Hand-over after a visit to a builder of parts feeders

Their vibrating tracks push small parts up to a stop, and the assembly machine wants one part at a time. Today two parts slip through whenever the air sags. They need a pneumatic twin-finger parts escapement that bolts beside the track. One finger holds the queue, the other comes in behind the first part, and that part goes alone.

What they ask:
- Finger travel 15 mm. They make their own blades, up to 120 g each, held to the side of each finger by two #6-32 screws 7.8 mm apart.
- The queue pushes on a blade with up to 100 N, from either side. The finger must hold that and pull out from under it at 5.5 bar. Line air wanders from 4.1 to 6.9 bar; slower release at the low end is accepted, no release is not.
- The holding finger may not back off by more than 1.5 mm until the other is within 1.5 mm of full travel, whatever the air does.
- One four-way valve per unit, on the machine, with two hoses ending in #10-32 gasket-sealed fittings. No electrics at the track.
- 90 parts a minute with a full queue.
- Room: 120 mm long with a finger out, 42 mm wide, 40 mm high, hose fittings and blades not counted. At most 300 g, because it hangs on a light bracket.
- The bracket carries it from below: two #10-32 screws 25.4 mm apart along the unit, and midway between them two 1/8 inch dowels, 12.7 mm apart across it.
- Two shifts, 5 to 50 °C, dust and fine chips. Their fitters grease by gun and won't unbolt the unit for it.

We expect 500 a year. Works cost should stay under 190 dollars. We are a small machining shop: no money for moulds or dies, and one fitter puts these together by hand.

## Design

**One valve, but a fixed order**

The hard line in the brief is the order of events. One four-way valve reverses both fingers at once, yet the holding finger has to wait until the other is nearly fully out.

One cylinder with a rocker between the fingers fails: halfway, both stand 7.5 mm out. A cam plate could give the order, but two successive 15 mm moves on 45° slots need 30 mm of cam travel. Plate and travel together take about 60 mm across a unit that may be 42 mm wide. So each finger gets its own double-acting cylinder, cross-connected: one hose sends A out and B in, the other does the reverse.

Throttles alone can't keep the order, because friction changes with the queue. A sequence valve reads pressure, and a jammed finger builds pressure too. I want position to decide, so I put a flat rocker, the toggle, between the fingers. Its head is 9.0 mm wide and the gap between the fingers is 16 − 7.86 = 8.14 mm, so with one finger in, a lobe stands 0.86 mm behind the other. The withdrawn finger's plain side keeps it there. Each finger has a 20° ramp, 4 mm long, at the rear of its inner face. When both fingers are out, the one that air pulls back cams the toggle across and leaves.

A locked finger gives about 0.8 mm before the lobe holds it, and the other must be within the same 0.8 mm of full travel before the lock opens fully. But the toggle starts to give way over the other's last 3 mm, and midway both fingers stand about 1.7 mm back. I estimate 0.4 mm of scatter from bumpers, guides and lobes.

At 6.9 bar the locked finger pulls with 125 N, which is 125 / sin 20° = 365 N on the ramp. Toggle and ramp are therefore hardened steel: O1 for the toggle, 42CrMo4 for the finger. The toggle also leans on the finger that is coming out. At 5.5 bar, 91 N of net pull puts about 200 N on its side. With the guide's reactions that drags with some 67 N, against 103 N of push after the seal.

**Pulling out from under 100 N**

The blade's load acts 25.5 mm ahead of the guide's front edge. I give the guide 23.5 mm of full bearing. The rear edge then carries 100 × 25.5 / 23.5 = 108 N and the mouth 208 N. At a greased friction of 0.15, guide and blade drag with 0.15 × (208 + 108 + 100) = 62 N. A 12 mm guide would drag with 94 N, more than the cylinder has left.

A 12 mm bore with a 5 mm rod pulls with only 51 N at 5.5 bar, so it stalls. A 20 mm bore pulls well, but two side by side with the same walls need about 46 mm of width. A 16 mm bore pulls with 181 mm² × 0.55 MPa, a good 99 N, or 91 N after about 8 N of seal friction, and fits a 38 mm body.

The fingers are square, so the blades can't turn. Ball rails would run lighter, but two sets would eat too much of 190 dollars. I run ground, nickel-plated fingers in plain guides cut with a standard 5/16 inch broach, with about 0.04 mm of play after coating. The finger fills its guide even when fully out. Its weakest loaded section is the 1.6 mm grease hole near the mouth: 2,550 N·mm on 64 mm³ is 40 MPa, or at most 120 MPa with the hole's notch, against a yield of some 650 MPa.

**Housing and air**

Body, cap and cover are 6061-T6, cut from bar and anodised. I put the body at about 112 g; in steel it alone would weigh some 325 g. At 500 a year without dies, bar stock also beats a casting.

Boring the cylinders into the body would take air across the joint at several places. Instead the cap is the cylinder block. Its round-ended block reaches 15.2 mm into a pocket of the body, and all air passages stay inside it. The bores stand 17.3 mm apart, which leaves 1.3 mm between them. The fingers stay at 16 mm, so each rod sits 0.65 mm outward of its finger's axis. The rod's head hooks into a T-slot with clearance, so a tilting finger doesn't load the piston or the bush.

Each port feeds the rear of one cylinder through a 0.6 mm choke, and the front of the other through a second choke after it. Slanted drillings and milled slits make the links; pressed balls and two O-rings close them. The hoses leave at the rear, 25.4 mm apart. There are no cables.

The pistons and bushes are turned phosphor bronze, the rods 304 stainless. An X-ring seals each piston, O-rings seal the bushes, and nitrile bumpers 1.5 mm thick stop both ends. Nitrile suits 5 to 50 °C.

The toggle releases a finger under full pressure, and the queue may leave the blade late in the stroke. I estimate that the slide can then hit the cylinder floor with about 840 N. On the 2.4 mm floor, taken as a clamped plate, that gives about 53 MPa at the edge. In the rod's 3 mm neck it gives at most 840 / 7.07 = 119 MPa, against a proof stress of at least 400 MPa. Both can recur with every part, so fatigue at their root radii must still be worked out.

The blow also pushes the cap away from the body. Its four #4-40 screws then share about 1,000 N: the 840 N, 139 N from the other piston, which pushes on its bush, and 20 N of air inside the O-ring at the joint. The two beside the struck cylinder take some 415 N each, or 106 MPa on 3.9 mm² of thread; a preload that keeps the joint shut has yet to be set.

**Grease and dust**

A raised nipple 8 mm tall would bring the height to nearly 42 mm, so I use a flush drive fitting that adds 1.5 mm with its ball. It feeds a cross gallery through both guides. Two cross holes in each finger carry grease to its outer face, one with the finger out, one with it in. The space behind the fingers breathes through a sintered bronze filter.

**Assembly and service**

Dowels and filter go into the body; orifices, balls and O-rings into the cap. Each rod is riveted into its piston, which takes its seal and glued bumpers and goes into its bore. The bushes follow over the rods, and the fingers hook on. This group slides into the body from behind and takes its four screws.

With both fingers drawn out, the toggle goes down through the well under the cover and forward to the wall. Its pin drops through the eye, and the cover's long front screw clamps it. The side plug and grease fitting come last. Toggle and pin can be changed with the unit on its bracket. A finger or seal needs the toggle out and the cap drawn.

**Check against the note**

- Travel: met, 15 mm on both fingers.
- Full queue at 5.5 bar: met by calculation on greased guides, 91 N against 62 N, from either side. It would stall at a friction of about 0.22.
- Full queue at 4.1 bar: to be tested. 66 N against 62 N is almost no margin, and the finger has to push the toggle across as well. Before release the guide must grow: 10 mm more fits the room and cuts the drag to about 53 N, but isn't in the model yet.
- Holding until the other is out: missed. The lobe holds at about 0.8 mm, but while the toggle crosses, both fingers can stand 1.7 mm back, or 2.1 mm with the estimated scatter all one way, against 1.5 mm. Before release the fingers' ramps must be made steeper, and set to the toggle so that, with all the scatter counted, the crossing stays within 1.5 mm and the lock still opens. A 35° ramp, 2.8 mm long, would bring the crossing to about 0.9 mm, but the scatter could leave the lock only 0.1 mm to open, which is too little to rely on. The model doesn't have this change yet: it still shows the 20° ramps. A steeper ramp shifts the toggle less easily, and at 4.1 bar there is little pull to spare.
- One valve, two #10-32 fittings, no electrics: met.
- 90 parts a minute: to be tested. Four strokes at 150 mm/s take 0.4 s; I estimate 0.5 s under the full queue, against 0.67 s allowed.
- Room: met, 103.3 × 38 × 35.3 mm against 120 × 42 × 40 mm.
- Mass: about 240 g against 300 g, an estimate to be weighed.
- Bracket and blade screws: met, #10-32 at 25.4 mm with 3.2 mm dowel holes at 12.7 mm midway, and #6-32 at 7.8 mm.
- Blades of 120 g: to be tested for endurance, with the return blow.
- Greasing in place: met, from the top, with a nozzle for flush fittings on the gun.
- Two shifts at 5 to 50 °C in dust and chips: to be tested. The guides have no wipers; if chips get in, these must be added.
- 500 a year without moulds or dies: met, every piece made here is cut from bar.
- One fitter, by hand: not shown; a trial build has to prove the riveting and press fits.
- Works cost: not costed against the 190 dollars; parts and hours must be priced before release. Plain broached guides and bar stock serve it.

The weak spots stay open. The return blow comes at the end of a loaded stroke and needs an endurance test. If air first comes on all at once, a finger can land as hard going out; the buyer has yet to be asked for a soft-start valve in the air line. The body is only 1.2 mm thick beside the cylinder block, the price of two 16 mm bores in 38 mm.

design.py (build123d, millimetres) builds the pieces and their assembly, and ends with product, the parts list, where each made piece names the folder of its shop programs. Its other words: bodies: what moves as one, the first standing still; joins: how the copies of a body hold; joints: a tree, each at 0 in the pose drawn; after: joints that move first; stops: copies that meet at the end of a range; followers: pushed along until they touch; order: each copy with the way it comes from, and how far; show: about six seconds of the product at work; stands: false if it is held, hung or bolted down; mounted: what a wall, door or bench holds; set: formed after fitting; pushed: stays until it is moved on; part_of: the larger machine; yearly: how many are made in a year; spec: the ratings, loads, sizes and flows of such a product; aside: pushed off its place meanwhile; drives: what moves each axis; tools: tool points with their payload; tolerances: datums, sizes and fits that matter, by piece.

FILE: design.py
"""Pneumatic twin-finger parts escapement: two air cylinders, two square fingers, and a toggle that lets only one finger in at a time.

The cap is the cylinder block and holds all the air. The body guides the fingers, and has the toggle under its cover.
X runs forward from the cap's rear face, Y across the fingers, Z up. Heights are from the body's axis; the assembly stands FLAT higher.
"""

from collections import namedtuple
from math import cos, hypot, radians, sin, tan

from build123d import *


# Unified inch threads, and the socket screws that have them
Thread = namedtuple("Thread", "name d pitch drill")
UNC3 = Thread("3-48", 0.099 * IN, IN / 48, 2.0)
UNC4 = Thread("4-40", 0.112 * IN, IN / 40, 2.25)
UNC6 = Thread("6-32", 0.138 * IN, IN / 32, 2.7)
UNF10 = Thread("10-32", 0.19 * IN, IN / 32, 4.0)
Screw = namedtuple("Screw", "thread length head key clear bore sunk")
COVER_SCREW = Screw(UNC3, 3 / 16 * IN, 4.1, 5 / 64 * IN, 2.7, 4.5, 2.6)
PIVOT_SCREW = COVER_SCREW._replace(length=1 * IN)  # the cover's front screw runs down through the pivot pin
CAP_SCREW = Screw(UNC4, 1 / 2 * IN, 4.65, 3 / 32 * IN, 3.0, 5.2, 3.2)
RUN_OUT = 3  # pitches of drilled hole beyond a blind thread
LEAD = 0.3  # lead-in chamfers
THREAD_LEAD = 0.1  # countersink beyond a thread's major diameter
EDGE = 0.15  # broken edges

# Outside
BODY_D = 38
FLAT = 16.9  # axis to the top flat; the mounting flat lies opposite
LENGTH = 70.6
CAP_L = 11.1
BEVEL_L, BEVEL_ANGLE = 8.3, 40  # the angle is to the front face; the same bevel lies underneath
BEVEL_H = BEVEL_L / tan(radians(BEVEL_ANGLE))
COVER_X, RECESS_D, COVER_D = 30.5, 16.4, 16.24
COVER_SCREW_PITCH = 11.1
GREASE_X = 57
FLANGE_D, FLANGE_H, FLANGE_BEVEL, CHECK_BALL_D = 7.5, 0.5, 0.35, 4

# Fingers
PITCH = 16
STROKE = 15
GUIDE = 5 / 16 * IN  # standard square broach
FINGER = GUIDE - 0.08  # leaves 0.04 of play after anodising and plating
FINGER_L = 60.6  # it fills its whole guide even when out
TIP_L, TIP_T, TIP_ROOT = 15.2, 5.1, 0.4
TIP_HOLE_END, TIP_HOLE_PITCH = 3.6, 7.8  # #6-32 UNC, for the user's blades
RAMP_L, RAMP_ANGLE = 4, 20  # a locked finger gives 0.8 before the lobe holds it
RAMP_DEPTH = RAMP_L * tan(radians(RAMP_ANGLE))
LIP_T, THROAT_W, T_SLOT_L, T_SLOT_W = 2, 4, 2, 6  # the rod's head hooks in from the outer side
FLOAT, HOOK_PLAY = 0.25, 0.08  # the head is free by this much at the slot's closed end, and lengthwise
GREASE_HOLES_X, GREASE_HOLE_D = (14.3, 27.1), 1.6  # one meets the gallery with the finger out, the other with it in

# Cylinders: they pull with 74 N at 4.1 bar, 99 N at 5.5 and 125 N at 6.9, and push with a ninth more; the seals take about 8 N.
# A queue of 100 N bears on an extended finger's guide with 208 N and 108 N; guide and blade then drag with 62 N, at a friction of 0.15.
BORE_D, BORE_PITCH, FLOOR_T = 16, 17.3, 2.4  # blind bores in the cap
FLOOR_ROOT = 0.4  # radius round the floor, on which the piston lands
ROD_OFFSET = (BORE_PITCH - PITCH) / 2  # outward from the finger's axis
POCKET_H = 18.3  # the body's pocket for the cap's block
BLOCK_H = POCKET_H - 0.2
SEAL_LEAD, SEAL_ANGLE = 0.4, 30  # length and slope of the lead-ins that seals pass
SEAL_RISE = SEAL_LEAD * tan(radians(SEAL_ANGLE))
PISTON_D, PISTON_L = BORE_D - 0.25, 4  # it rides on its seal, clear of the bore
RING_ROOT_D, RING_GROOVE_W, RING_CORD = 12.85, 2, 1.78  # X-ring AS568-014, squeezed 12%
BUMPER_D, BUMPER_T = 11, 1.5  # one on each face of a piston
DISH_D, DISH_DEPTH = BUMPER_D + 0.1, 0.5  # their seats
HUB_L = PISTON_L - 2 * DISH_DEPTH
ROD_D, ROD_L = 5, 24.8  # the length is from the piston to the face of the head
STUD_D, RIVET_H = 4, 0.8  # riveted into the piston's countersink
NECK_D, NECK_L, NECK_ROOT = 3, 2.4, 0.5
BUTTON_L = T_SLOT_L - HOOK_PLAY  # the rod's head
SEAT_D, SEAT_L = 16.4, 4.3  # the bush's seat; in it the piston seal passes the front slit unsqueezed
SEAT_TAPER = (SEAT_D - BORE_D) / 2 / tan(radians(SEAL_ANGLE))
BUSH_D, BUSH_L, BUSH_BORE = SEAT_D - 0.08, 3.8, 5.2
RIM_D, RIM_T, RIM_PLAY = 17.2, 0.8, 0.1  # the bush's rim is trapped between block and body
ROD_GROOVE_D, ROD_GROOVE_W = 7.45, 2  # O-ring 5 x 1.5, squeezed 18%
BUSH_GROOVE_X, BUSH_GROOVE_D, BUSH_GROOVE_W = 0.8, 14.8, 1.3  # O-ring 14.5 x 1, squeezed 20%
PISTON_X = FLOOR_T + BUMPER_T - DISH_DEPTH  # withdrawn
BUSH_X = FLOOR_T + 2 * BUMPER_T + HUB_L + STROKE
POCKET_X = BUSH_X + BUSH_L
BLOCK_X = POCKET_X - RIM_T - RIM_PLAY
ROD_X = FLOOR_T + BUMPER_T + HUB_L  # withdrawn
FINGER_X = ROD_X + ROD_L - T_SLOT_L - LIP_T  # withdrawn

# Air ways. The upper port leads through a choke and a slanted link to a passage between the bores. A slit opens this into the
# rear of cylinder B; a second choke and slit open it into the front of A. The lower port has the same, turned half round.
PORT_Z, PORT_THREAD_L, PORT_L = 1 / 2 * IN, 5, 6.3  # #10-32 UNF ports for gasket-sealed fittings
CHOKE_D = 0.6  # sets the speed of the slides
ORIFICE_D, ORIFICE_L = 3, 2.5
ORIFICE_SEAT_D, ORIFICE_SEAT_L = 2.93, 3.1  # undersize reamer
LINK_D, LINK_ANGLE = 2, 55
PASSAGE_D, PASSAGE_Z = 2.8, 6.5
LINK_L = (PORT_Z - PASSAGE_Z) / sin(radians(LINK_ANGLE))
SLIT_D, SLIT_W, SLIT_OFFSET, SLIT_ANGLE = 8, 1, 6.1, 40  # a keyseat cutter, fed so far from the bore's axis
SLITS_X = (BUSH_X - SLIT_W - RIM_PLAY, FLOOR_T + FLOOR_ROOT)  # the upper passage's, in cylinders A and B
BALL_D, PLUG_D, PLUG_L, BALL_SUNK = 1 / 8 * IN, 3.1, 4.8, 1.6  # balls close the passages' mouths
GLAND_D, GLAND_DEPTH = 6, 0.78  # O-ring 4 x 1, which shuts each link's mouth against the body

# Interlock: a flat rocker that goes in and comes out through the well under the cover, with both fingers out
ARM_L, HEAD_W, LOBE_D = 7.5, 9, 2.8  # the head is 0.86 wider than the fingers' gap, so one lobe always locks
LOBE_Y = (HEAD_W - LOBE_D) / 2
TOGGLE_R = hypot(ARM_L, LOBE_Y) + LOBE_D / 2
TOGGLE_T, FLANK_ANGLE = 6.4, 10
EYE_BORE, TAIL_L = 4.5, 1.1  # the eye is cut short to pass the well, and still wraps two thirds of its pin
SWING, FULL_SWING = 3.4, 5.9  # degrees to each side: clear of the running finger, and on the other's ramp
END_PLAY = 0.15  # over the toggle and ahead of it
PIVOT_SEAT_D, PIVOT_SEAT_L = 4.4, 3
PIVOT_D, PIVOT_HEAD_D = PIVOT_SEAT_D - 0.03, 5.1
PIVOT_POINT_L, PIVOT_POINT_D = 0.8, 3.8
FLOOR_Z = -TOGGLE_T / 2
PIVOT_Z = FLOOR_Z - PIVOT_SEAT_L
COVER_T, COVER_THREAD_L, PIVOT_THREAD_L = 3.6, 5.4, 5.8
TAP_WAY_D = 3  # the pivot screw's thread is tapped from underneath
RECESS_Z = FLAT - COVER_T
WELL_W, WELL_R, WELL_Z = 11.4, 2.1, 7.5
TOGGLE_SHIFT = 7.4  # so far behind its place, the toggle passes the well with 0.3 all round
ROOM_W, ROOM_TOP, ROOM_R = 17, 8.9, 5  # the toggle's room
RELIEF_D, RELIEF_ANGLE = 11.5, 118  # clear of the fingers behind their guides; the drill's cone leads them in

# Fastening and greasing
CAP_SCREW_Y, CAP_SCREW_Z, CAP_THREAD_L = 9.2, 12.3, 6
PIN_D, PIN_L, PIN_ROOM = 3 / 32 * IN, 3 / 8 * IN, 0.6  # the cap's dowels, and the room beyond their ends
PIN_PRESS_D, PIN_SLIP_D = PIN_D - 0.025, 2.43  # under- and oversize reamers
DOWEL_Y, DOWEL_Z, DOWEL_SUNK = 5.3, 13.8, 5.5  # both on the far side, so that the cap fits one way only
MOUNT_X, MOUNT_PITCH, MOUNT_THREAD_L = 43.7, 1 * IN, 7.5  # two #10-32 UNF
LOCATE_PITCH, LOCATE_D, LOCATE_L = 1 / 2 * IN, 3.2, 6  # across, between them; slip fit for 1/8 inch dowels
FITTING_HOLE_D, FITTING_HOLE_L, FITTING_L = 1 / 4 * IN, 7, 6  # drive fitting for a 1/4 inch hole
DRIVE_FIT = 0.05  # interference of its shank
CHECK_BALL_Z, CHECK_FLOOR_Z = -0.5, -5.4  # from the flange's underside
CHECK_SPRING_D, CHECK_WIRE, CHECK_SPRING_L = 3, 0.3, 3.3
GREASE_D = 3
GALLERY_L, SIDE_THREAD_L, SIDE_PLUG_L = 32, 6.2, 3 / 16 * IN  # a grease pocket at each finger's outer face
SIDE_PLUG_SUNK = 0.2
VENT_X, VENT_D = 36, 4  # from the far side into a relief, where no finger can shut it
BREATHER_D, BREATHER_L, BREATHER_SEAT_L = 1 / 4 * IN, 1 / 8 * IN, 4.1  # its filter
BREATHER_SUNK, BREATHER_FIT, PORE_D = 0.35, 0.1, 0.8  # its porous rim crushes into the seat

# Places
FORWARD, BACK, FAR, NEAR, UP, DOWN = (1, 0, 0), (-1, 0, 0), (0, 1, 0), (0, -1, 0), (0, 0, 1), (0, 0, -1)
FROM_BASE = (Align.CENTER, Align.CENTER, Align.MIN)
SIDES = (-1, 1)  # finger A, finger B
SLIDE_Y = [side * PITCH / 2 for side in SIDES]
BORES_Y = [side * BORE_PITCH / 2 for side in SIDES]
TIP_HOLES_X = [FINGER_L - TIP_HOLE_END - k * TIP_HOLE_PITCH for k in range(2)]
COVER_SCREWS_X = [side * COVER_SCREW_PITCH / 2 for side in SIDES]
REAR_SCREW_X, PIVOT_X = [COVER_X + x for x in COVER_SCREWS_X]
ROOM_X = PIVOT_X + TOGGLE_R + END_PLAY  # pushed up to this wall, the toggle has its eye over the pin's seat
CAP_SCREWS = [(a * CAP_SCREW_Y, b * CAP_SCREW_Z) for a in SIDES for b in SIDES]
DOWELS = [(DOWEL_Y, side * DOWEL_Z) for side in SIDES]
MOUNTS_X = [MOUNT_X + side * MOUNT_PITCH / 2 for side in SIDES]
LOCATES_Y = [side * LOCATE_PITCH / 2 for side in SIDES]


def link_way(level):
    """Inward along the link of the upper (1) or the lower (-1) port."""
    return Vector(-cos(radians(LINK_ANGLE)), 0, -level * sin(radians(LINK_ANGLE)))


def slits(level):
    """For both slits of that port's passage: the bore's axis and the slit's centre, at its rear wall."""
    inward, up = SLIT_OFFSET * cos(radians(SLIT_ANGLE)), SLIT_OFFSET * sin(radians(SLIT_ANGLE))
    return [((x, level * y, 0), (x, level * (y - side * inward), level * up)) for x, y, side in zip(SLITS_X, BORES_Y, SIDES)]


def hole(at, way, d, depth, lead=0.0):
    """A hole in the part being built, with a chamfer of lead at its mouth."""
    with Locations(Plane(at, z_dir=way)):
        Cylinder(d / 2, depth, align=FROM_BASE, mode=Mode.SUBTRACT)
        if lead:
            Cone(d / 2 + lead, d / 2, lead, align=FROM_BASE, mode=Mode.SUBTRACT)


def tapped(at, way, thread, depth, lead=THREAD_LEAD):
    """A blind tapped hole."""
    hole(at, way, thread.drill, depth + RUN_OUT * thread.pitch)
    hole(at, way, thread.d, depth, lead)


def counterbored(at, way, screw, depth):
    hole(at, way, screw.clear, depth)
    hole(at, way, screw.bore, screw.sunk)


def outline(x):
    """The section of body and cap: a round with two flats."""
    with BuildSketch(Plane.YZ.offset(x)) as section:
        Circle(BODY_D / 2)
        Rectangle(2 * BODY_D, 2 * FLAT, mode=Mode.INTERSECT)
    return section.sketch


def block_outline(x, height):
    """The section of the cap's block, or of its pocket in the body."""
    with BuildSketch(Plane.YZ.offset(x)) as section:
        SlotCenterToCenter(BORE_PITCH, height)
    return section.sketch


def room_outline(x):
    with BuildSketch(Plane.YZ.offset(x)) as section, Locations((0, (FLOOR_Z + ROOM_TOP) / 2)):
        RectangleRounded(ROOM_W, ROOM_TOP - FLOOR_Z, ROOM_R)
    return section.sketch


def well_outline(z):
    """The opening in the floor of the cover's recess."""
    with BuildSketch(Plane.XY.offset(z)) as section:
        with Locations((COVER_X, 0)):
            Circle(RECESS_D / 2)
        with Locations((POCKET_X, 0)):
            Rectangle(RECESS_D, WELL_W, align=(Align.MIN, Align.CENTER), mode=Mode.INTERSECT)
        fillet(section.vertices().filter_by(lambda v: abs(v.Y) > WELL_R), WELL_R)
    return section.sketch


def half_section(*corners):
    """Half the section of a piece that is turned about X, from (x, diameter) corners."""
    with BuildSketch() as section:
        with BuildLine():
            Polyline([(x, d / 2) for x, d in corners], close=True)
        make_face()
    return section.sketch


def make_body():
    with BuildPart() as body:
        extrude(outline(CAP_L), LENGTH - CAP_L)
        chamfer(body.faces().sort_by(Axis.X)[0].edges(), EDGE)
        with BuildSketch(Plane.XZ):
            with BuildLine():
                Polyline((LENGTH - BEVEL_L, FLAT), (LENGTH, FLAT - BEVEL_H), (LENGTH, FLAT), close=True)
            make_face()
            mirror(about=Plane.XZ)
        extrude(amount=BODY_D / 2, both=True, mode=Mode.SUBTRACT)

        # The block's pocket, the fingers' reliefs and square guides, and the toggle's room
        extrude(block_outline(CAP_L, POCKET_H), POCKET_X - CAP_L, mode=Mode.SUBTRACT)
        chamfer(body.faces().sort_by(Axis.X)[0].inner_wires()[0].edges(), LEAD)
        for y in SLIDE_Y:
            hole((POCKET_X, y, 0), FORWARD, RELIEF_D, ROOM_X - POCKET_X)
            with Locations(Plane((ROOM_X, y, 0), z_dir=FORWARD)):
                Cone(RELIEF_D / 2, 0, RELIEF_D / 2 / tan(radians(RELIEF_ANGLE / 2)), align=FROM_BASE, mode=Mode.SUBTRACT)
            with BuildSketch(Plane.YZ.offset(LENGTH)), Locations((y, 0)):
                Rectangle(GUIDE, GUIDE)
            extrude(amount=POCKET_X - LENGTH, mode=Mode.SUBTRACT)
        chamfer([edge for mouth in body.faces().sort_by(Axis.X)[-1].inner_wires() for edge in mouth.edges()], LEAD)
        extrude(room_outline(POCKET_X), ROOM_X - POCKET_X, mode=Mode.SUBTRACT)

        # Cover recess; under it the toggle's well, the pivot's seat and the threads of both screws
        hole((COVER_X, 0, FLAT), DOWN, RECESS_D, COVER_T, EDGE)
        extrude(well_outline(WELL_Z), RECESS_Z - WELL_Z, dir=UP, mode=Mode.SUBTRACT)
        hole((REAR_SCREW_X, 0, RECESS_Z), DOWN, UNC3.d, COVER_THREAD_L)
        hole((PIVOT_X, 0, FLOOR_Z), DOWN, PIVOT_SEAT_D, PIVOT_SEAT_L, EDGE)
        hole((PIVOT_X, 0, PIVOT_Z), DOWN, UNC3.d, PIVOT_THREAD_L)
        hole((PIVOT_X, 0, PIVOT_Z - PIVOT_THREAD_L), DOWN, TAP_WAY_D, FLAT)

        # Seats of the grease fitting and the side plug
        hole((GREASE_X, 0, FLAT), DOWN, FITTING_HOLE_D, FITTING_HOLE_L, LEAD)
        hole((GREASE_X, 0, FLAT), DOWN, GREASE_D, FLAT)
        hole((GREASE_X, -BODY_D / 2, 0), FAR, UNF10.drill, GALLERY_L)
        hole((GREASE_X, -BODY_D / 2, 0), FAR, UNF10.d, SIDE_THREAD_L)

        # The vent behind the fingers, and the seat of its breather
        hole((VENT_X, BODY_D / 2, 0), NEAR, VENT_D, (BODY_D - PITCH) / 2)
        hole((VENT_X, BODY_D / 2, 0), NEAR, BREATHER_D, BREATHER_SEAT_L, 2 * LEAD)

        # The cap's screws and dowels, and the mounting holes
        for y, z in CAP_SCREWS:
            tapped((CAP_L, y, z), FORWARD, UNC4, CAP_THREAD_L)
        for y, z in DOWELS:
            hole((CAP_L, y, z), FORWARD, PIN_PRESS_D, DOWEL_SUNK + PIN_ROOM, LEAD)
        for x in MOUNTS_X:
            tapped((x, 0, -FLAT), UP, UNF10, MOUNT_THREAD_L)
        for y in LOCATES_Y:
            hole((MOUNT_X, y, -FLAT), UP, LOCATE_D, LOCATE_L, LEAD)
    return body.part


def make_cap():
    with BuildPart() as cap:
        extrude(outline(0), CAP_L)
        chamfer(cap.faces().filter_by(Axis.X).edges(), EDGE)

        # The block that reaches into the body, with both cylinders and the seats of their bushes
        extrude(block_outline(CAP_L, BLOCK_H), BLOCK_X - CAP_L)
        for y in BORES_Y:
            hole((BLOCK_X, y, 0), BACK, BORE_D, BLOCK_X - FLOOR_T)
            hole((BLOCK_X, y, 0), BACK, SEAT_D, SEAT_L)
            with Locations(Plane((BLOCK_X, y, 0), z_dir=BACK)):
                Cone(SEAT_D / 2 + SEAL_RISE, SEAT_D / 2, SEAL_LEAD, align=FROM_BASE, mode=Mode.SUBTRACT)
            with Locations(Plane((BLOCK_X - SEAT_L, y, 0), z_dir=BACK)):
                Cone(SEAT_D / 2, BORE_D / 2, SEAT_TAPER, align=FROM_BASE, mode=Mode.SUBTRACT)
        fillet(cap.edges().filter_by_position(Axis.X, FLOOR_T - EDGE, FLOOR_T + EDGE).filter_by(GeomType.CIRCLE), FLOOR_ROOT)

        # Each port feeds the rear of one cylinder and the front of the other
        for level in SIDES:
            port, passage = (0, 0, level * PORT_Z), (BLOCK_X, 0, level * PASSAGE_Z)
            hole(port, FORWARD, PASSAGE_D, CAP_L)
            hole(port, FORWARD, ORIFICE_SEAT_D, PORT_L + ORIFICE_SEAT_L)
            hole(port, FORWARD, UNF10.drill, PORT_L)
            hole(port, FORWARD, UNF10.d, PORT_THREAD_L, THREAD_LEAD)
            hole((CAP_L, 0, level * PORT_Z), BACK, GLAND_D, GLAND_DEPTH)
            hole(Vector(CAP_L - GLAND_DEPTH, 0, level * PORT_Z) + link_way(level) * LINK_L, -link_way(level), LINK_D, 2 * LINK_L)
            hole(passage, BACK, PASSAGE_D, BLOCK_X - FLOOR_T)
            hole(passage, BACK, ORIFICE_SEAT_D, PLUG_L + ORIFICE_SEAT_L)
            hole(passage, BACK, PLUG_D, PLUG_L, EDGE)
            for _, centre in slits(level):
                hole(centre, FORWARD, SLIT_D, SLIT_W)

        # Screw and dowel holes
        for y, z in CAP_SCREWS:
            counterbored((0, y, z), FORWARD, CAP_SCREW, CAP_L)
        for y, z in DOWELS:
            hole((CAP_L, y, z), BACK, PIN_SLIP_D, PIN_L - DOWEL_SUNK + PIN_ROOM, LEAD)
    return cap.part


def make_cover():
    """About its centre, at the body's heights."""
    with BuildPart() as cover:
        with BuildSketch(Plane.XY.offset(FLAT)):
            Circle(COVER_D / 2)
        extrude(amount=-COVER_T)
        chamfer(cover.faces().sort_by(Axis.Z)[0].edges(), LEAD)
        for x in COVER_SCREWS_X:
            counterbored((x, 0, FLAT), DOWN, COVER_SCREW, COVER_T)
    return cover.part


def make_finger():
    """From its rear end along X; the ramp faces +Y."""
    face = FINGER / 2
    with BuildPart() as finger:
        with BuildSketch() as plan:
            Rectangle(FINGER_L - TIP_L, FINGER, align=(Align.MIN, Align.CENTER))
            chamfer(plan.vertices().group_by(Axis.X)[-1], LEAD)
            Rectangle(FINGER_L, TIP_T, align=(Align.MIN, Align.CENTER))
            fillet(plan.vertices().group_by(Axis.X)[-2].sort_by(Axis.Y)[1:3], TIP_ROOT)
        extrude(amount=face, both=True)
        for x in TIP_HOLES_X:
            hole((x, -TIP_T / 2, 0), FAR, UNC6.d, TIP_T / 2, THREAD_LEAD)
            hole((x, TIP_T / 2, 0), NEAR, UNC6.d, TIP_T / 2, THREAD_LEAD)

        # The ramp for the toggle, the T-slot for the rod's head, and the grease holes
        with BuildSketch():
            with BuildLine():
                Polyline((0, face - RAMP_DEPTH), (RAMP_L, face), (0, face), close=True)
            make_face()
        extrude(amount=face, both=True, mode=Mode.SUBTRACT)
        for x, length, width, past in ((0, LIP_T, THROAT_W, THROAT_W / 2), (LIP_T, T_SLOT_L, T_SLOT_W, ROD_D / 2 + FLOAT)):
            with BuildSketch(Plane.YZ.offset(x)), Locations((past - ROD_OFFSET, 0)):
                SlotOverall(2 * FINGER, width, align=(Align.MAX, Align.CENTER))
            extrude(amount=length, mode=Mode.SUBTRACT)
        for x in GREASE_HOLES_X:
            hole((x, face, 0), NEAR, GREASE_HOLE_D, face, EDGE)
            hole((x, -face, 0), FAR, GREASE_HOLE_D, face, EDGE)
    return finger.part


def make_rod():
    """From the piston's shoulder along X, as riveted."""
    # Rivet, stud, shank, neck and head
    head, neck, lead_d = ROD_L - BUTTON_L, ROD_L - BUTTON_L - NECK_L, ROD_D - 2 * SEAL_RISE
    stud = [(-HUB_L, 0), (-HUB_L, STUD_D + 2 * RIVET_H), (RIVET_H - HUB_L, STUD_D), (0, STUD_D)]
    shank = [(0, ROD_D), (neck - SEAL_LEAD, ROD_D), (neck, lead_d), (neck, NECK_D)]
    button = [(head, NECK_D), (head, ROD_D), (ROD_L - SEAL_LEAD, ROD_D), (ROD_L, lead_d), (ROD_L, 0)]
    with BuildPart() as rod:
        revolve(half_section(*stud, *shank, *button), Axis.X)
        fillet(rod.edges().filter_by(GeomType.CIRCLE).group_by(SortBy.RADIUS)[0], NECK_ROOT)
    return rod.part


def groove(x, width, root_d):
    """A seal's groove round the part being built."""
    with BuildSketch(Plane.YZ.offset(x)) as ring:
        Circle(root_d)
        Circle(root_d / 2, mode=Mode.SUBTRACT)
    extrude(ring.sketch, width, mode=Mode.SUBTRACT)


def make_piston():
    """From its rear face along X."""
    # The seal's groove, a dish for each bumper, and the rivet's countersink
    with BuildPart() as piston:
        with BuildSketch(Plane.YZ):
            Circle(PISTON_D / 2)
        extrude(amount=PISTON_L)
        chamfer(piston.edges().filter_by(GeomType.CIRCLE), LEAD)
        groove((PISTON_L - RING_GROOVE_W) / 2, RING_GROOVE_W, RING_ROOT_D)
        hole((0, 0, 0), FORWARD, DISH_D, DISH_DEPTH)
        hole((PISTON_L, 0, 0), BACK, DISH_D, DISH_DEPTH)
        hole((DISH_DEPTH, 0, 0), FORWARD, STUD_D, HUB_L / 2, RIVET_H)
        hole((DISH_DEPTH + HUB_L, 0, 0), BACK, STUD_D, HUB_L / 2, EDGE)
    return piston.part


def make_bush():
    """From the face that stops the piston along X."""
    # Closes the cylinder, with a seal outside and one inside
    with BuildPart() as bush:
        with BuildSketch(Plane.YZ):
            Circle(BUSH_D / 2)
        extrude(amount=BUSH_L)
        chamfer(bush.faces().sort_by(Axis.X)[0].edges(), LEAD)
        with BuildSketch(Plane.YZ.offset(BUSH_L)):
            Circle(RIM_D / 2)
        extrude(amount=-RIM_T)
        groove(BUSH_GROOVE_X, BUSH_GROOVE_W, BUSH_GROOVE_D)
        hole((0, 0, 0), FORWARD, BUSH_BORE, BUSH_L, LEAD)
        hole(((BUSH_L - ROD_GROOVE_W) / 2, 0, 0), FORWARD, ROD_GROOVE_D, ROD_GROOVE_W)
    return bush.part


def toggle_plan():
    """A sector about the pivot with a lobe at each corner, seen from above."""
    slope = radians(FLANK_ANGLE)
    waist = LOBE_Y + LOBE_D / 2 / cos(slope) - ARM_L * tan(slope)
    flank = [(x, waist + x * tan(slope)) for x in (TOGGLE_R + LOBE_D, -TAIL_L)]
    with BuildSketch() as plan:
        Polygon(*flank, *[(x, -y) for x, y in reversed(flank)], align=None)
        Circle(TOGGLE_R, mode=Mode.INTERSECT)
        corners = plan.vertices().sort_by(Axis.Y)
        fillet([corners[0], corners[-1]], LOBE_D / 2)
        fillet(plan.vertices().group_by(Axis.X)[0], TAIL_L)
    return plan.sketch


def make_toggle():
    """From the pivot's axis along X, at the body's heights."""
    with BuildPart() as toggle:
        extrude(toggle_plan(), TOGGLE_T / 2, both=True)
        hole((0, 0, TOGGLE_T / 2), DOWN, EYE_BORE, TOGGLE_T, EDGE)
    return toggle.part


def make_pivot_pin():
    """About its axis, at the body's heights."""
    # A hollow post that the front cover screw clamps into its seat; its shoulder keeps the toggle down
    with BuildPart() as pin:
        with BuildSketch(Plane.XY.offset(RECESS_Z)):
            Circle(PIVOT_HEAD_D / 2)
        extrude(amount=TOGGLE_T / 2 + END_PLAY - RECESS_Z)
        with BuildSketch(Plane.XY.offset(RECESS_Z)):
            Circle(PIVOT_D / 2)
        extrude(amount=PIVOT_Z + PIVOT_POINT_L - RECESS_Z)
        with Locations((0, 0, PIVOT_Z)):
            Cone(PIVOT_POINT_D / 2, PIVOT_D / 2, PIVOT_POINT_L, align=FROM_BASE)
        hole((0, 0, RECESS_Z), DOWN, PIVOT_SCREW.clear, RECESS_Z - PIVOT_Z, LEAD)
    return pin.part


def make_screw(screw):
    """Socket head cap screw, ASME B18.3."""
    d = screw.thread.d
    with BuildPart() as part:
        Cylinder(screw.head / 2, d, align=FROM_BASE)
        with BuildSketch():
            Circle(d / 2)
        extrude(amount=-screw.length)
        rims = part.edges().filter_by(GeomType.CIRCLE).sort_by(Axis.Z)
        chamfer([rims[0], rims[-1]], d / 10)
        with BuildSketch(Plane.XY.offset(d)):
            RegularPolygon(screw.key / 2, 6, major_radius=False)
        extrude(amount=-0.6 * d, mode=Mode.SUBTRACT)
    return part.part


def make_side_plug():
    """Socket set screw, ASME B18.3, for a 3/32 inch key."""
    with BuildPart() as plug:
        with BuildSketch():
            Circle(UNF10.d / 2)
        extrude(amount=-SIDE_PLUG_L)
        chamfer(plug.edges().filter_by(GeomType.CIRCLE), UNF10.pitch / 2)
        with BuildSketch():
            RegularPolygon(CAP_SCREW.key / 2, 6, major_radius=False)
        extrude(amount=-2, mode=Mode.SUBTRACT)
    return plug.part


def make_pin():
    with BuildPart() as pin:
        Cylinder(PIN_D / 2, PIN_L, align=FROM_BASE)
        chamfer(pin.edges().filter_by(GeomType.CIRCLE), LEAD)
    return pin.part


def make_orifice():
    # The knurl is left off
    with BuildPart() as orifice:
        Cylinder(ORIFICE_D / 2, ORIFICE_L, align=FROM_BASE)
        chamfer(orifice.edges().filter_by(GeomType.CIRCLE), LEAD)
        hole((0, 0, 0), UP, CHOKE_D, ORIFICE_L, LEAD)
    return orifice.part


def make_ball(d):
    with BuildPart() as ball:
        Sphere(d / 2)
    return ball.part


def make_o_ring(bore, cord):
    with BuildPart() as ring:
        Torus((bore + cord) / 2, cord / 2)
    return ring.part


def make_x_ring():
    """About X, free but for its stretch onto the piston."""
    lip_d, waist = 0.7, 1.4
    with BuildPart() as ring:
        with BuildSketch(), Locations((0, (RING_ROOT_D + RING_CORD) / 2)):
            Rectangle(waist, waist)
            with GridLocations(RING_CORD - lip_d, RING_CORD - lip_d, 2, 2):
                Circle(lip_d / 2)
        revolve(axis=Axis.X)
    return ring.part


def make_bumper():
    with BuildPart() as bumper:
        with BuildSketch(Plane.YZ):
            Circle(BUMPER_D / 2)
            Circle(ROD_D / 2, mode=Mode.SUBTRACT)
        extrude(amount=BUMPER_T)
    return bumper.part


def make_breather():
    with BuildPart() as breather:
        Cylinder((BREATHER_D + BREATHER_FIT) / 2, BREATHER_L, align=FROM_BASE)
        chamfer(breather.edges().filter_by(GeomType.CIRCLE), LEAD)
        with PolarLocations(VENT_D / 3, 6):
            Cylinder(PORE_D / 2, BREATHER_L, align=FROM_BASE, mode=Mode.SUBTRACT)
    return breather.part


def make_grease_fitting():
    """Flush drive fitting; its flange lies on z = 0."""
    with BuildPart() as fitting:
        Cylinder(FLANGE_D / 2, FLANGE_H, align=FROM_BASE)
        chamfer(fitting.edges().sort_by(Axis.Z)[-1], FLANGE_BEVEL)
        # The drive shank's serrations are left off
        with BuildSketch():
            Circle((FITTING_HOLE_D + DRIVE_FIT) / 2)
        extrude(amount=-FITTING_L)
        chamfer(fitting.edges().sort_by(Axis.Z)[0], LEAD)
        # The room of the check ball, and the outlet
        with Locations((0, 0, CHECK_BALL_Z)):
            Sphere(CHECK_BALL_D / 2, mode=Mode.SUBTRACT)
        hole((0, 0, CHECK_BALL_Z), DOWN, CHECK_BALL_D, CHECK_BALL_Z - CHECK_FLOOR_Z)
        hole((0, 0, 0), DOWN, 2, FITTING_L)
    return fitting.part


def make_check_spring():
    with BuildPart() as spring:
        with BuildSketch():
            Circle(CHECK_SPRING_D / 2)
            Circle(CHECK_SPRING_D / 2 - CHECK_WIRE, mode=Mode.SUBTRACT)
        extrude(amount=CHECK_SPRING_L)
    return spring.part


if __name__ == "__main__":
    finger, rod, piston, bush = make_finger(), make_rod(), make_piston(), make_bush()
    cap_screw, pin, ball, orifice = make_screw(CAP_SCREW), make_pin(), make_ball(BALL_D), make_orifice()
    rod_seal, bore_seal, passage_seal = make_o_ring(ROD_D, 1.5), make_o_ring(14.5, 1), make_o_ring(4, 1)
    piston_seal, bumper = make_x_ring(), make_bumper()

    axis = Location((0, 0, FLAT))  # the unit lies on its mounting flat
    slides = [axis * Pos(STROKE, BORES_Y[0]), axis * Pos(0, BORES_Y[1]) * Rot(X=180)]  # A out, B in

    assembly = Compound(children=[
        axis * make_body(),  # Body-1
        axis * make_cap(),  # Cap-1
        axis * Pos(X=COVER_X) * make_cover(),  # Cover-1
        axis * Pos(X=PIVOT_X) * Rot(Z=-SWING) * make_toggle(),  # Toggle-1
        axis * Pos(X=PIVOT_X) * make_pivot_pin(),  # Pivot pin-1
        *[slide * Pos(FINGER_X, ROD_OFFSET) * finger for slide in slides],  # Finger
        *[slide * Pos(X=ROD_X) * rod for slide in slides],  # Rod
        *[slide * Pos(X=PISTON_X) * piston for slide in slides],  # Piston
        *[slide * Pos(X=PISTON_X + PISTON_L / 2) * piston_seal for slide in slides],  # Piston seal
        *[slide * Pos(X=x) * bumper for slide in slides for x in (FLOOR_T, ROD_X)],  # Bumper
        *[axis * Pos(BUSH_X, y) * bush for y in BORES_Y],  # Bush
        *[axis * Pos(BUSH_X + BUSH_L / 2, y) * Rot(Y=90) * rod_seal for y in BORES_Y],  # Rod seal
        *[axis * Pos(BUSH_X + BUSH_GROOVE_X + BUSH_GROOVE_W / 2, y) * Rot(Y=90) * bore_seal for y in BORES_Y],  # Bore seal
        *[axis * Pos(CAP_L - GLAND_DEPTH / 2, 0, level * PORT_Z) * Rot(Y=90) * passage_seal for level in SIDES],  # Passage seal
        *[axis * Pos(BLOCK_X - PLUG_L, 0, level * PASSAGE_Z) * Rot(Y=-90) * orifice for level in SIDES],  # Orifice
        *[axis * Pos(PORT_L, 0, level * PORT_Z) * Rot(Y=90) * orifice for level in SIDES],  # Orifice
        *[axis * Pos(BLOCK_X - BALL_SUNK, 0, level * PASSAGE_Z) * ball for level in SIDES],  # Ball plug
        *[axis * Pos(CAP_L + DOWEL_SUNK, y, z) * Rot(Y=-90) * pin for y, z in DOWELS],  # Dowel
        *[axis * Pos(CAP_SCREW.sunk, y, z) * Rot(Y=-90) * cap_screw for y, z in CAP_SCREWS],  # Cap screw
        axis * Pos(REAR_SCREW_X, 0, FLAT - COVER_SCREW.sunk) * make_screw(COVER_SCREW),  # Cover screw-1
        axis * Pos(PIVOT_X, 0, FLAT - PIVOT_SCREW.sunk) * make_screw(PIVOT_SCREW),  # Pivot screw-1
        axis * Pos(VENT_X, BODY_D / 2 - BREATHER_SUNK) * Rot(X=90) * make_breather(),  # Breather-1
        axis * Pos(GREASE_X, SIDE_PLUG_SUNK - BODY_D / 2) * Rot(X=90) * make_side_plug(),  # Side plug-1
        axis * Pos(GREASE_X, 0, FLAT) * make_grease_fitting(),  # Grease fitting-1
        axis * Pos(GREASE_X, 0, FLAT + CHECK_BALL_Z) * make_ball(CHECK_BALL_D),  # Check ball-1
        axis * Pos(GREASE_X, 0, FLAT + CHECK_FLOOR_Z) * make_check_spring(),  # Check spring-1
    ])


def threaded(thread, male, start, end):
    return {"male": male, "d": thread.d, "pitch": thread.pitch, "from": start, "to": end}


def bought_screw(name, thread, length):
    return {"bought": name, "material": "alloy steel 42CrMo4", "finish": "blackened steel", "threads": [threaded(thread, True, [0, 0, 0], [0, 0, -length])]}


def copies(name, *numbers):
    return [f"{name}-{n}" for n in numbers]


def slide_copies(n):
    return [*[f"{name}-{n}" for name in ("Finger", "Rod", "Piston", "Piston seal")], *copies("Bumper", 2 * n - 1, 2 * n)]


def air(level, chamber_x, chamber_y):
    """From the upper (1) or the lower (-1) port to a point beside the bumper in one of the four chambers."""
    chamber = [chamber_x, chamber_y, FLAT + level * (BORE_D + BUMPER_D) / 4]
    return {"of": "air", "bar": 6.9, "in": [1, 0, FLAT + level * PORT_Z], "out": chamber, "bore": CHOKE_D}


FITTING = "flush drive grease fitting 1/4 in, with ball check"
NITRILE = {"material": "rubber NBR", "finish": "black rubber"}
TIP_IN_X = FINGER_X + FINGER_L
BLADE_X = TIP_IN_X - TIP_HOLE_END - TIP_HOLE_PITCH / 2

product = {
    "name": "Pneumatic twin-finger parts escapement",
    "yearly": 500,
    "pieces": {
        "Body": {"folder": "body", "material": "aluminium 6061-T6", "finish": "black anodised"},
        "Cap": {"folder": "cap", "material": "aluminium 6061-T6", "finish": "black anodised"},
        "Cover": {"folder": "cover", "material": "aluminium 6061-T6", "finish": "black anodised"},
        "Finger": {"folder": "finger", "material": "alloy steel 42CrMo4", "finish": "matt nickel"},
        # The rod's bar is cold drawn, to a proof stress of 400 MPa at least
        "Rod": {"folder": "rod", "material": "stainless steel 304", "finish": "stainless steel", "set": True},
        "Piston": {"folder": "piston", "material": "phosphor bronze", "finish": "bronze"},
        "Bush": {"folder": "bush", "material": "phosphor bronze", "finish": "bronze"},
        "Toggle": {"folder": "toggle", "material": "tool steel O1", "finish": "steel"},
        "Pivot pin": {"folder": "pivot_pin", "material": "tool steel O1", "finish": "steel"},
        "Dowel": {"bought": "hardened dowel pin 3/32 x 3/8 in", "material": "bearing steel 100Cr6", "finish": "steel"},
        "Piston seal": {"bought": "X-ring seal NBR AS568-014, 12.42 x 1.78", **NITRILE},
        "Bumper": {"bought": "bumper washer NBR 90 Shore A, 5 x 11 x 1.5", **NITRILE},
        "Rod seal": {"bought": "ORING 5x1.5", **NITRILE},
        "Bore seal": {"bought": "ORING 14.5x1", **NITRILE},
        "Passage seal": {"bought": "ORING 4x1", **NITRILE},
        "Ball plug": {"bought": "BALL 3.175"},
        "Cap screw": bought_screw("socket head cap screw #4-40 x 1/2 in, with locking patch", UNC4, CAP_SCREW.length),
        "Cover screw": bought_screw("socket head cap screw #3-48 x 3/16 in, with locking patch", UNC3, COVER_SCREW.length),
        "Pivot screw": bought_screw("socket head cap screw #3-48 x 1 in, with locking patch", UNC3, PIVOT_SCREW.length),
        "Side plug": bought_screw("socket set screw #10-32 x 3/16 in, with sealant patch", UNF10, SIDE_PLUG_L),
        "Orifice": {"bought": "knurled press-in air orifice 3 x 2.5, bore 0.6 mm", "material": "brass C360", "finish": "brass"},
        "Breather": {"bought": "porous press-in breather vent filter 1/4 x 1/8 in, 90 micron", "material": "sintered bronze", "finish": "bronze"},
        "Grease fitting": {"bought": FITTING, "material": "free-cutting steel 11SMnPb30", "finish": "zinc steel"},
        "Check ball": {"bought": FITTING, "material": "bearing steel 100Cr6", "finish": "chrome"},
        "Check spring": {"bought": FITTING, "material": "spring steel", "finish": "steel"},
    },
    "bodies": {
        "housing": ["Body-1"],
        "slide A": slide_copies(1),
        "slide B": slide_copies(2),
        "toggle": ["Toggle-1"],
    },
    "joins": [
        *[[copy, "Body-1", "press"] for copy in (*copies("Dowel", 1, 2), "Grease fitting-1", "Breather-1")],
        # The balls swage their seats
        *[[copy, "Cap-1", "press"] for copy in (*copies("Ball plug", 1, 2), *copies("Orifice", 1, 2, 3, 4))],
        *[[f"Rod-{n}", f"Piston-{n}", "stake"] for n in (1, 2)],
        *[[copy, f"Piston-{n}", "glue"] for n in (1, 2) for copy in copies("Bumper", 2 * n - 1, 2 * n)],
    ],
    "joints": [
        {"name": "finger A", "type": "slide", "on": "housing", "moves": "slide A", "at": [LENGTH, SLIDE_Y[0], FLAT], "axis": FORWARD,
         "range": [-STROKE, 0], "after": {"finger B": STROKE}},
        {"name": "finger B", "type": "slide", "on": "housing", "moves": "slide B", "at": [LENGTH, SLIDE_Y[1], FLAT], "axis": FORWARD,
         "range": [0, STROKE]},
        {"name": "toggle", "type": "hinge", "on": "housing", "moves": "toggle", "at": [PIVOT_X, 0, FLAT], "axis": UP,
         "range": [SWING - FULL_SWING, SWING + FULL_SWING]},
    ],
    "stops": [
        {"joint": "finger A", "at": 0, "between": ["Bumper-2", "Bush-1"]},
        {"joint": "finger A", "at": -STROKE, "between": ["Bumper-1", "Cap-1"]},
        {"joint": "finger B", "at": 0, "between": ["Bumper-3", "Cap-1"]},
        {"joint": "finger B", "at": STROKE, "between": ["Bumper-4", "Bush-2"]},
    ],
    # The finger that withdraws cams the toggle behind the other's ramp, and its plain side keeps it there.
    "followers": [{"joint": "toggle", "between": ["Toggle-1", "Finger-1", "Finger-2"], "pushed": True}],
    # Supply: air at 4.1 to 6.9 bar from the host's four-way valve. The unit has no electrics.
    # The lower port extends A and withdraws B; the upper port extends B and withdraws A.
    # Rated and peak are the piston's pull at 5.5 and 6.9 bar; the chokes set the speed, given here going out.
    "drives": [
        {"joint": "finger A", "by": ["Cap-1", "Piston-1"], "rated": 99, "peak": 125, "speed": 150},
        {"joint": "finger B", "by": ["Cap-1", "Piston-2"], "rated": 99, "peak": 125, "speed": 150},
    ],
    "tools": [
        {"on": "Finger-1", "at": [BLADE_X + STROKE, SLIDE_Y[0], FLAT], "payload_kg": 0.12},
        {"on": "Finger-2", "at": [BLADE_X, SLIDE_Y[1], FLAT], "payload_kg": 0.12},
    ],
    "order": [
        {"put": ["Body-1"]},
        {"put": copies("Dowel", 1, 2), "from": BACK, "travel": 12},
        {"put": ["Breather-1"], "from": FAR, "travel": 10},
        {"group": "cylinders", "steps": [
            {"put": ["Cap-1"]},
            {"put": copies("Orifice", 1, 2), "from": FORWARD, "travel": 12},
            {"put": copies("Ball plug", 1, 2), "from": FORWARD, "travel": 10},
            {"put": copies("Orifice", 3, 4), "from": BACK, "travel": 12},
            {"put": copies("Passage seal", 1, 2), "from": FORWARD, "travel": 20},
            *[step for n in (1, 2) for step in (
                {"group": f"piston {n}", "steps": [
                    {"put": [f"Piston-{n}"]},
                    {"put": [f"Rod-{n}"], "from": FORWARD, "travel": 10},
                    {"put": [f"Piston seal-{n}"], "from": BACK, "travel": 10},
                    {"put": [f"Bumper-{2 * n - 1}"], "from": BACK, "travel": 10},
                    {"put": [f"Bumper-{2 * n}"], "from": FORWARD, "travel": 30},
                ]},
                {"put": [f"@piston {n}"], "from": FORWARD, "travel": 30},
                {"group": f"gland {n}", "steps": [
                    {"put": [f"Bush-{n}"]},
                    {"put": [f"Rod seal-{n}", f"Bore seal-{n}"], "from": BACK, "travel": 10},
                ]},
                {"put": [f"@gland {n}"], "from": FORWARD, "travel": 30},
            )],
            # Each finger is hooked onto its rod from between the rods; its guide then keeps it on.
            *[{"put": [f"Finger-{n}"], "path": [[0, -side * 7, 0], [80, 0, 0]]} for n, side in zip((1, 2), SIDES)],
        ]},
        {"put": ["@cylinders"], "from": BACK, "travel": 100},
        {"put": copies("Cap screw", 1, 2, 3, 4), "from": BACK, "travel": 22},
        # With both fingers out, the toggle is set on the floor of its room and pushed forward to the wall.
        {"put": ["Toggle-1"], "path": [[-TOGGLE_SHIFT, 0, 0], [0, 0, 25]], "aside": {copy: [STROKE, 0, 0] for copy in slide_copies(2)}},
        {"put": ["Pivot pin-1"], "from": UP, "travel": 26},
        {"put": ["Cover-1"], "from": UP, "travel": 10},
        {"put": ["Cover screw-1", "Pivot screw-1"], "from": UP, "travel": 32},
        {"put": ["Side plug-1"], "from": NEAR, "travel": 12},
        {"put": ["Grease fitting-1", "Check ball-1", "Check spring-1"], "from": UP, "travel": 15},
    ],
    # One part is let go: B comes out behind it, A withdraws; then A comes out again and B lets the queue advance.
    "show": 2 * [
        {"move": {"finger B": STROKE}, "seconds": 0.7},
        {"move": {"finger A": -STROKE}, "seconds": 0.8},
        {"move": {"finger A": 0}, "seconds": 0.7},
        {"move": {"finger B": 0}, "seconds": 0.8},
    ],
    # The width over the toggle's lobes sets where the interlock lets go.
    "tolerances": {"Toggle": {"general": "ISO 2768-fH"}},
    "part_of": "parts feeder",
    "stands": False,
    "mounted": ["Body-1"],
    "spec": {
        "size": [TIP_IN_X + STROKE, BODY_D, None],
        "grams": 240,
        "mates": [["Cap-1", "10-32"], ["Body-1", "10-32"], ["Finger-1", "6-32"], ["Finger-2", "6-32"]],
        # The work is to withdraw a finger from under the queue.
        "work": [{"drive": joint, "by": "fluid", "out": joint, "travel": STROKE, "newtons": 62, "rated": 99} for joint in ("finger A", "finger B")],
        "loads": [
            {"in": "Cap-1", "bar": 6.9},
            *[{"on": "Finger-1", "newtons": 100, "way": way, "at": [BLADE_X + STROKE, SLIDE_Y[0], FLAT]} for way in (FAR, NEAR)],  # the queue
        ],
        "flows": [air(level, x + SLIT_W / 2, y) for level in SIDES for (x, y, _), _ in slits(level)],
    },
}
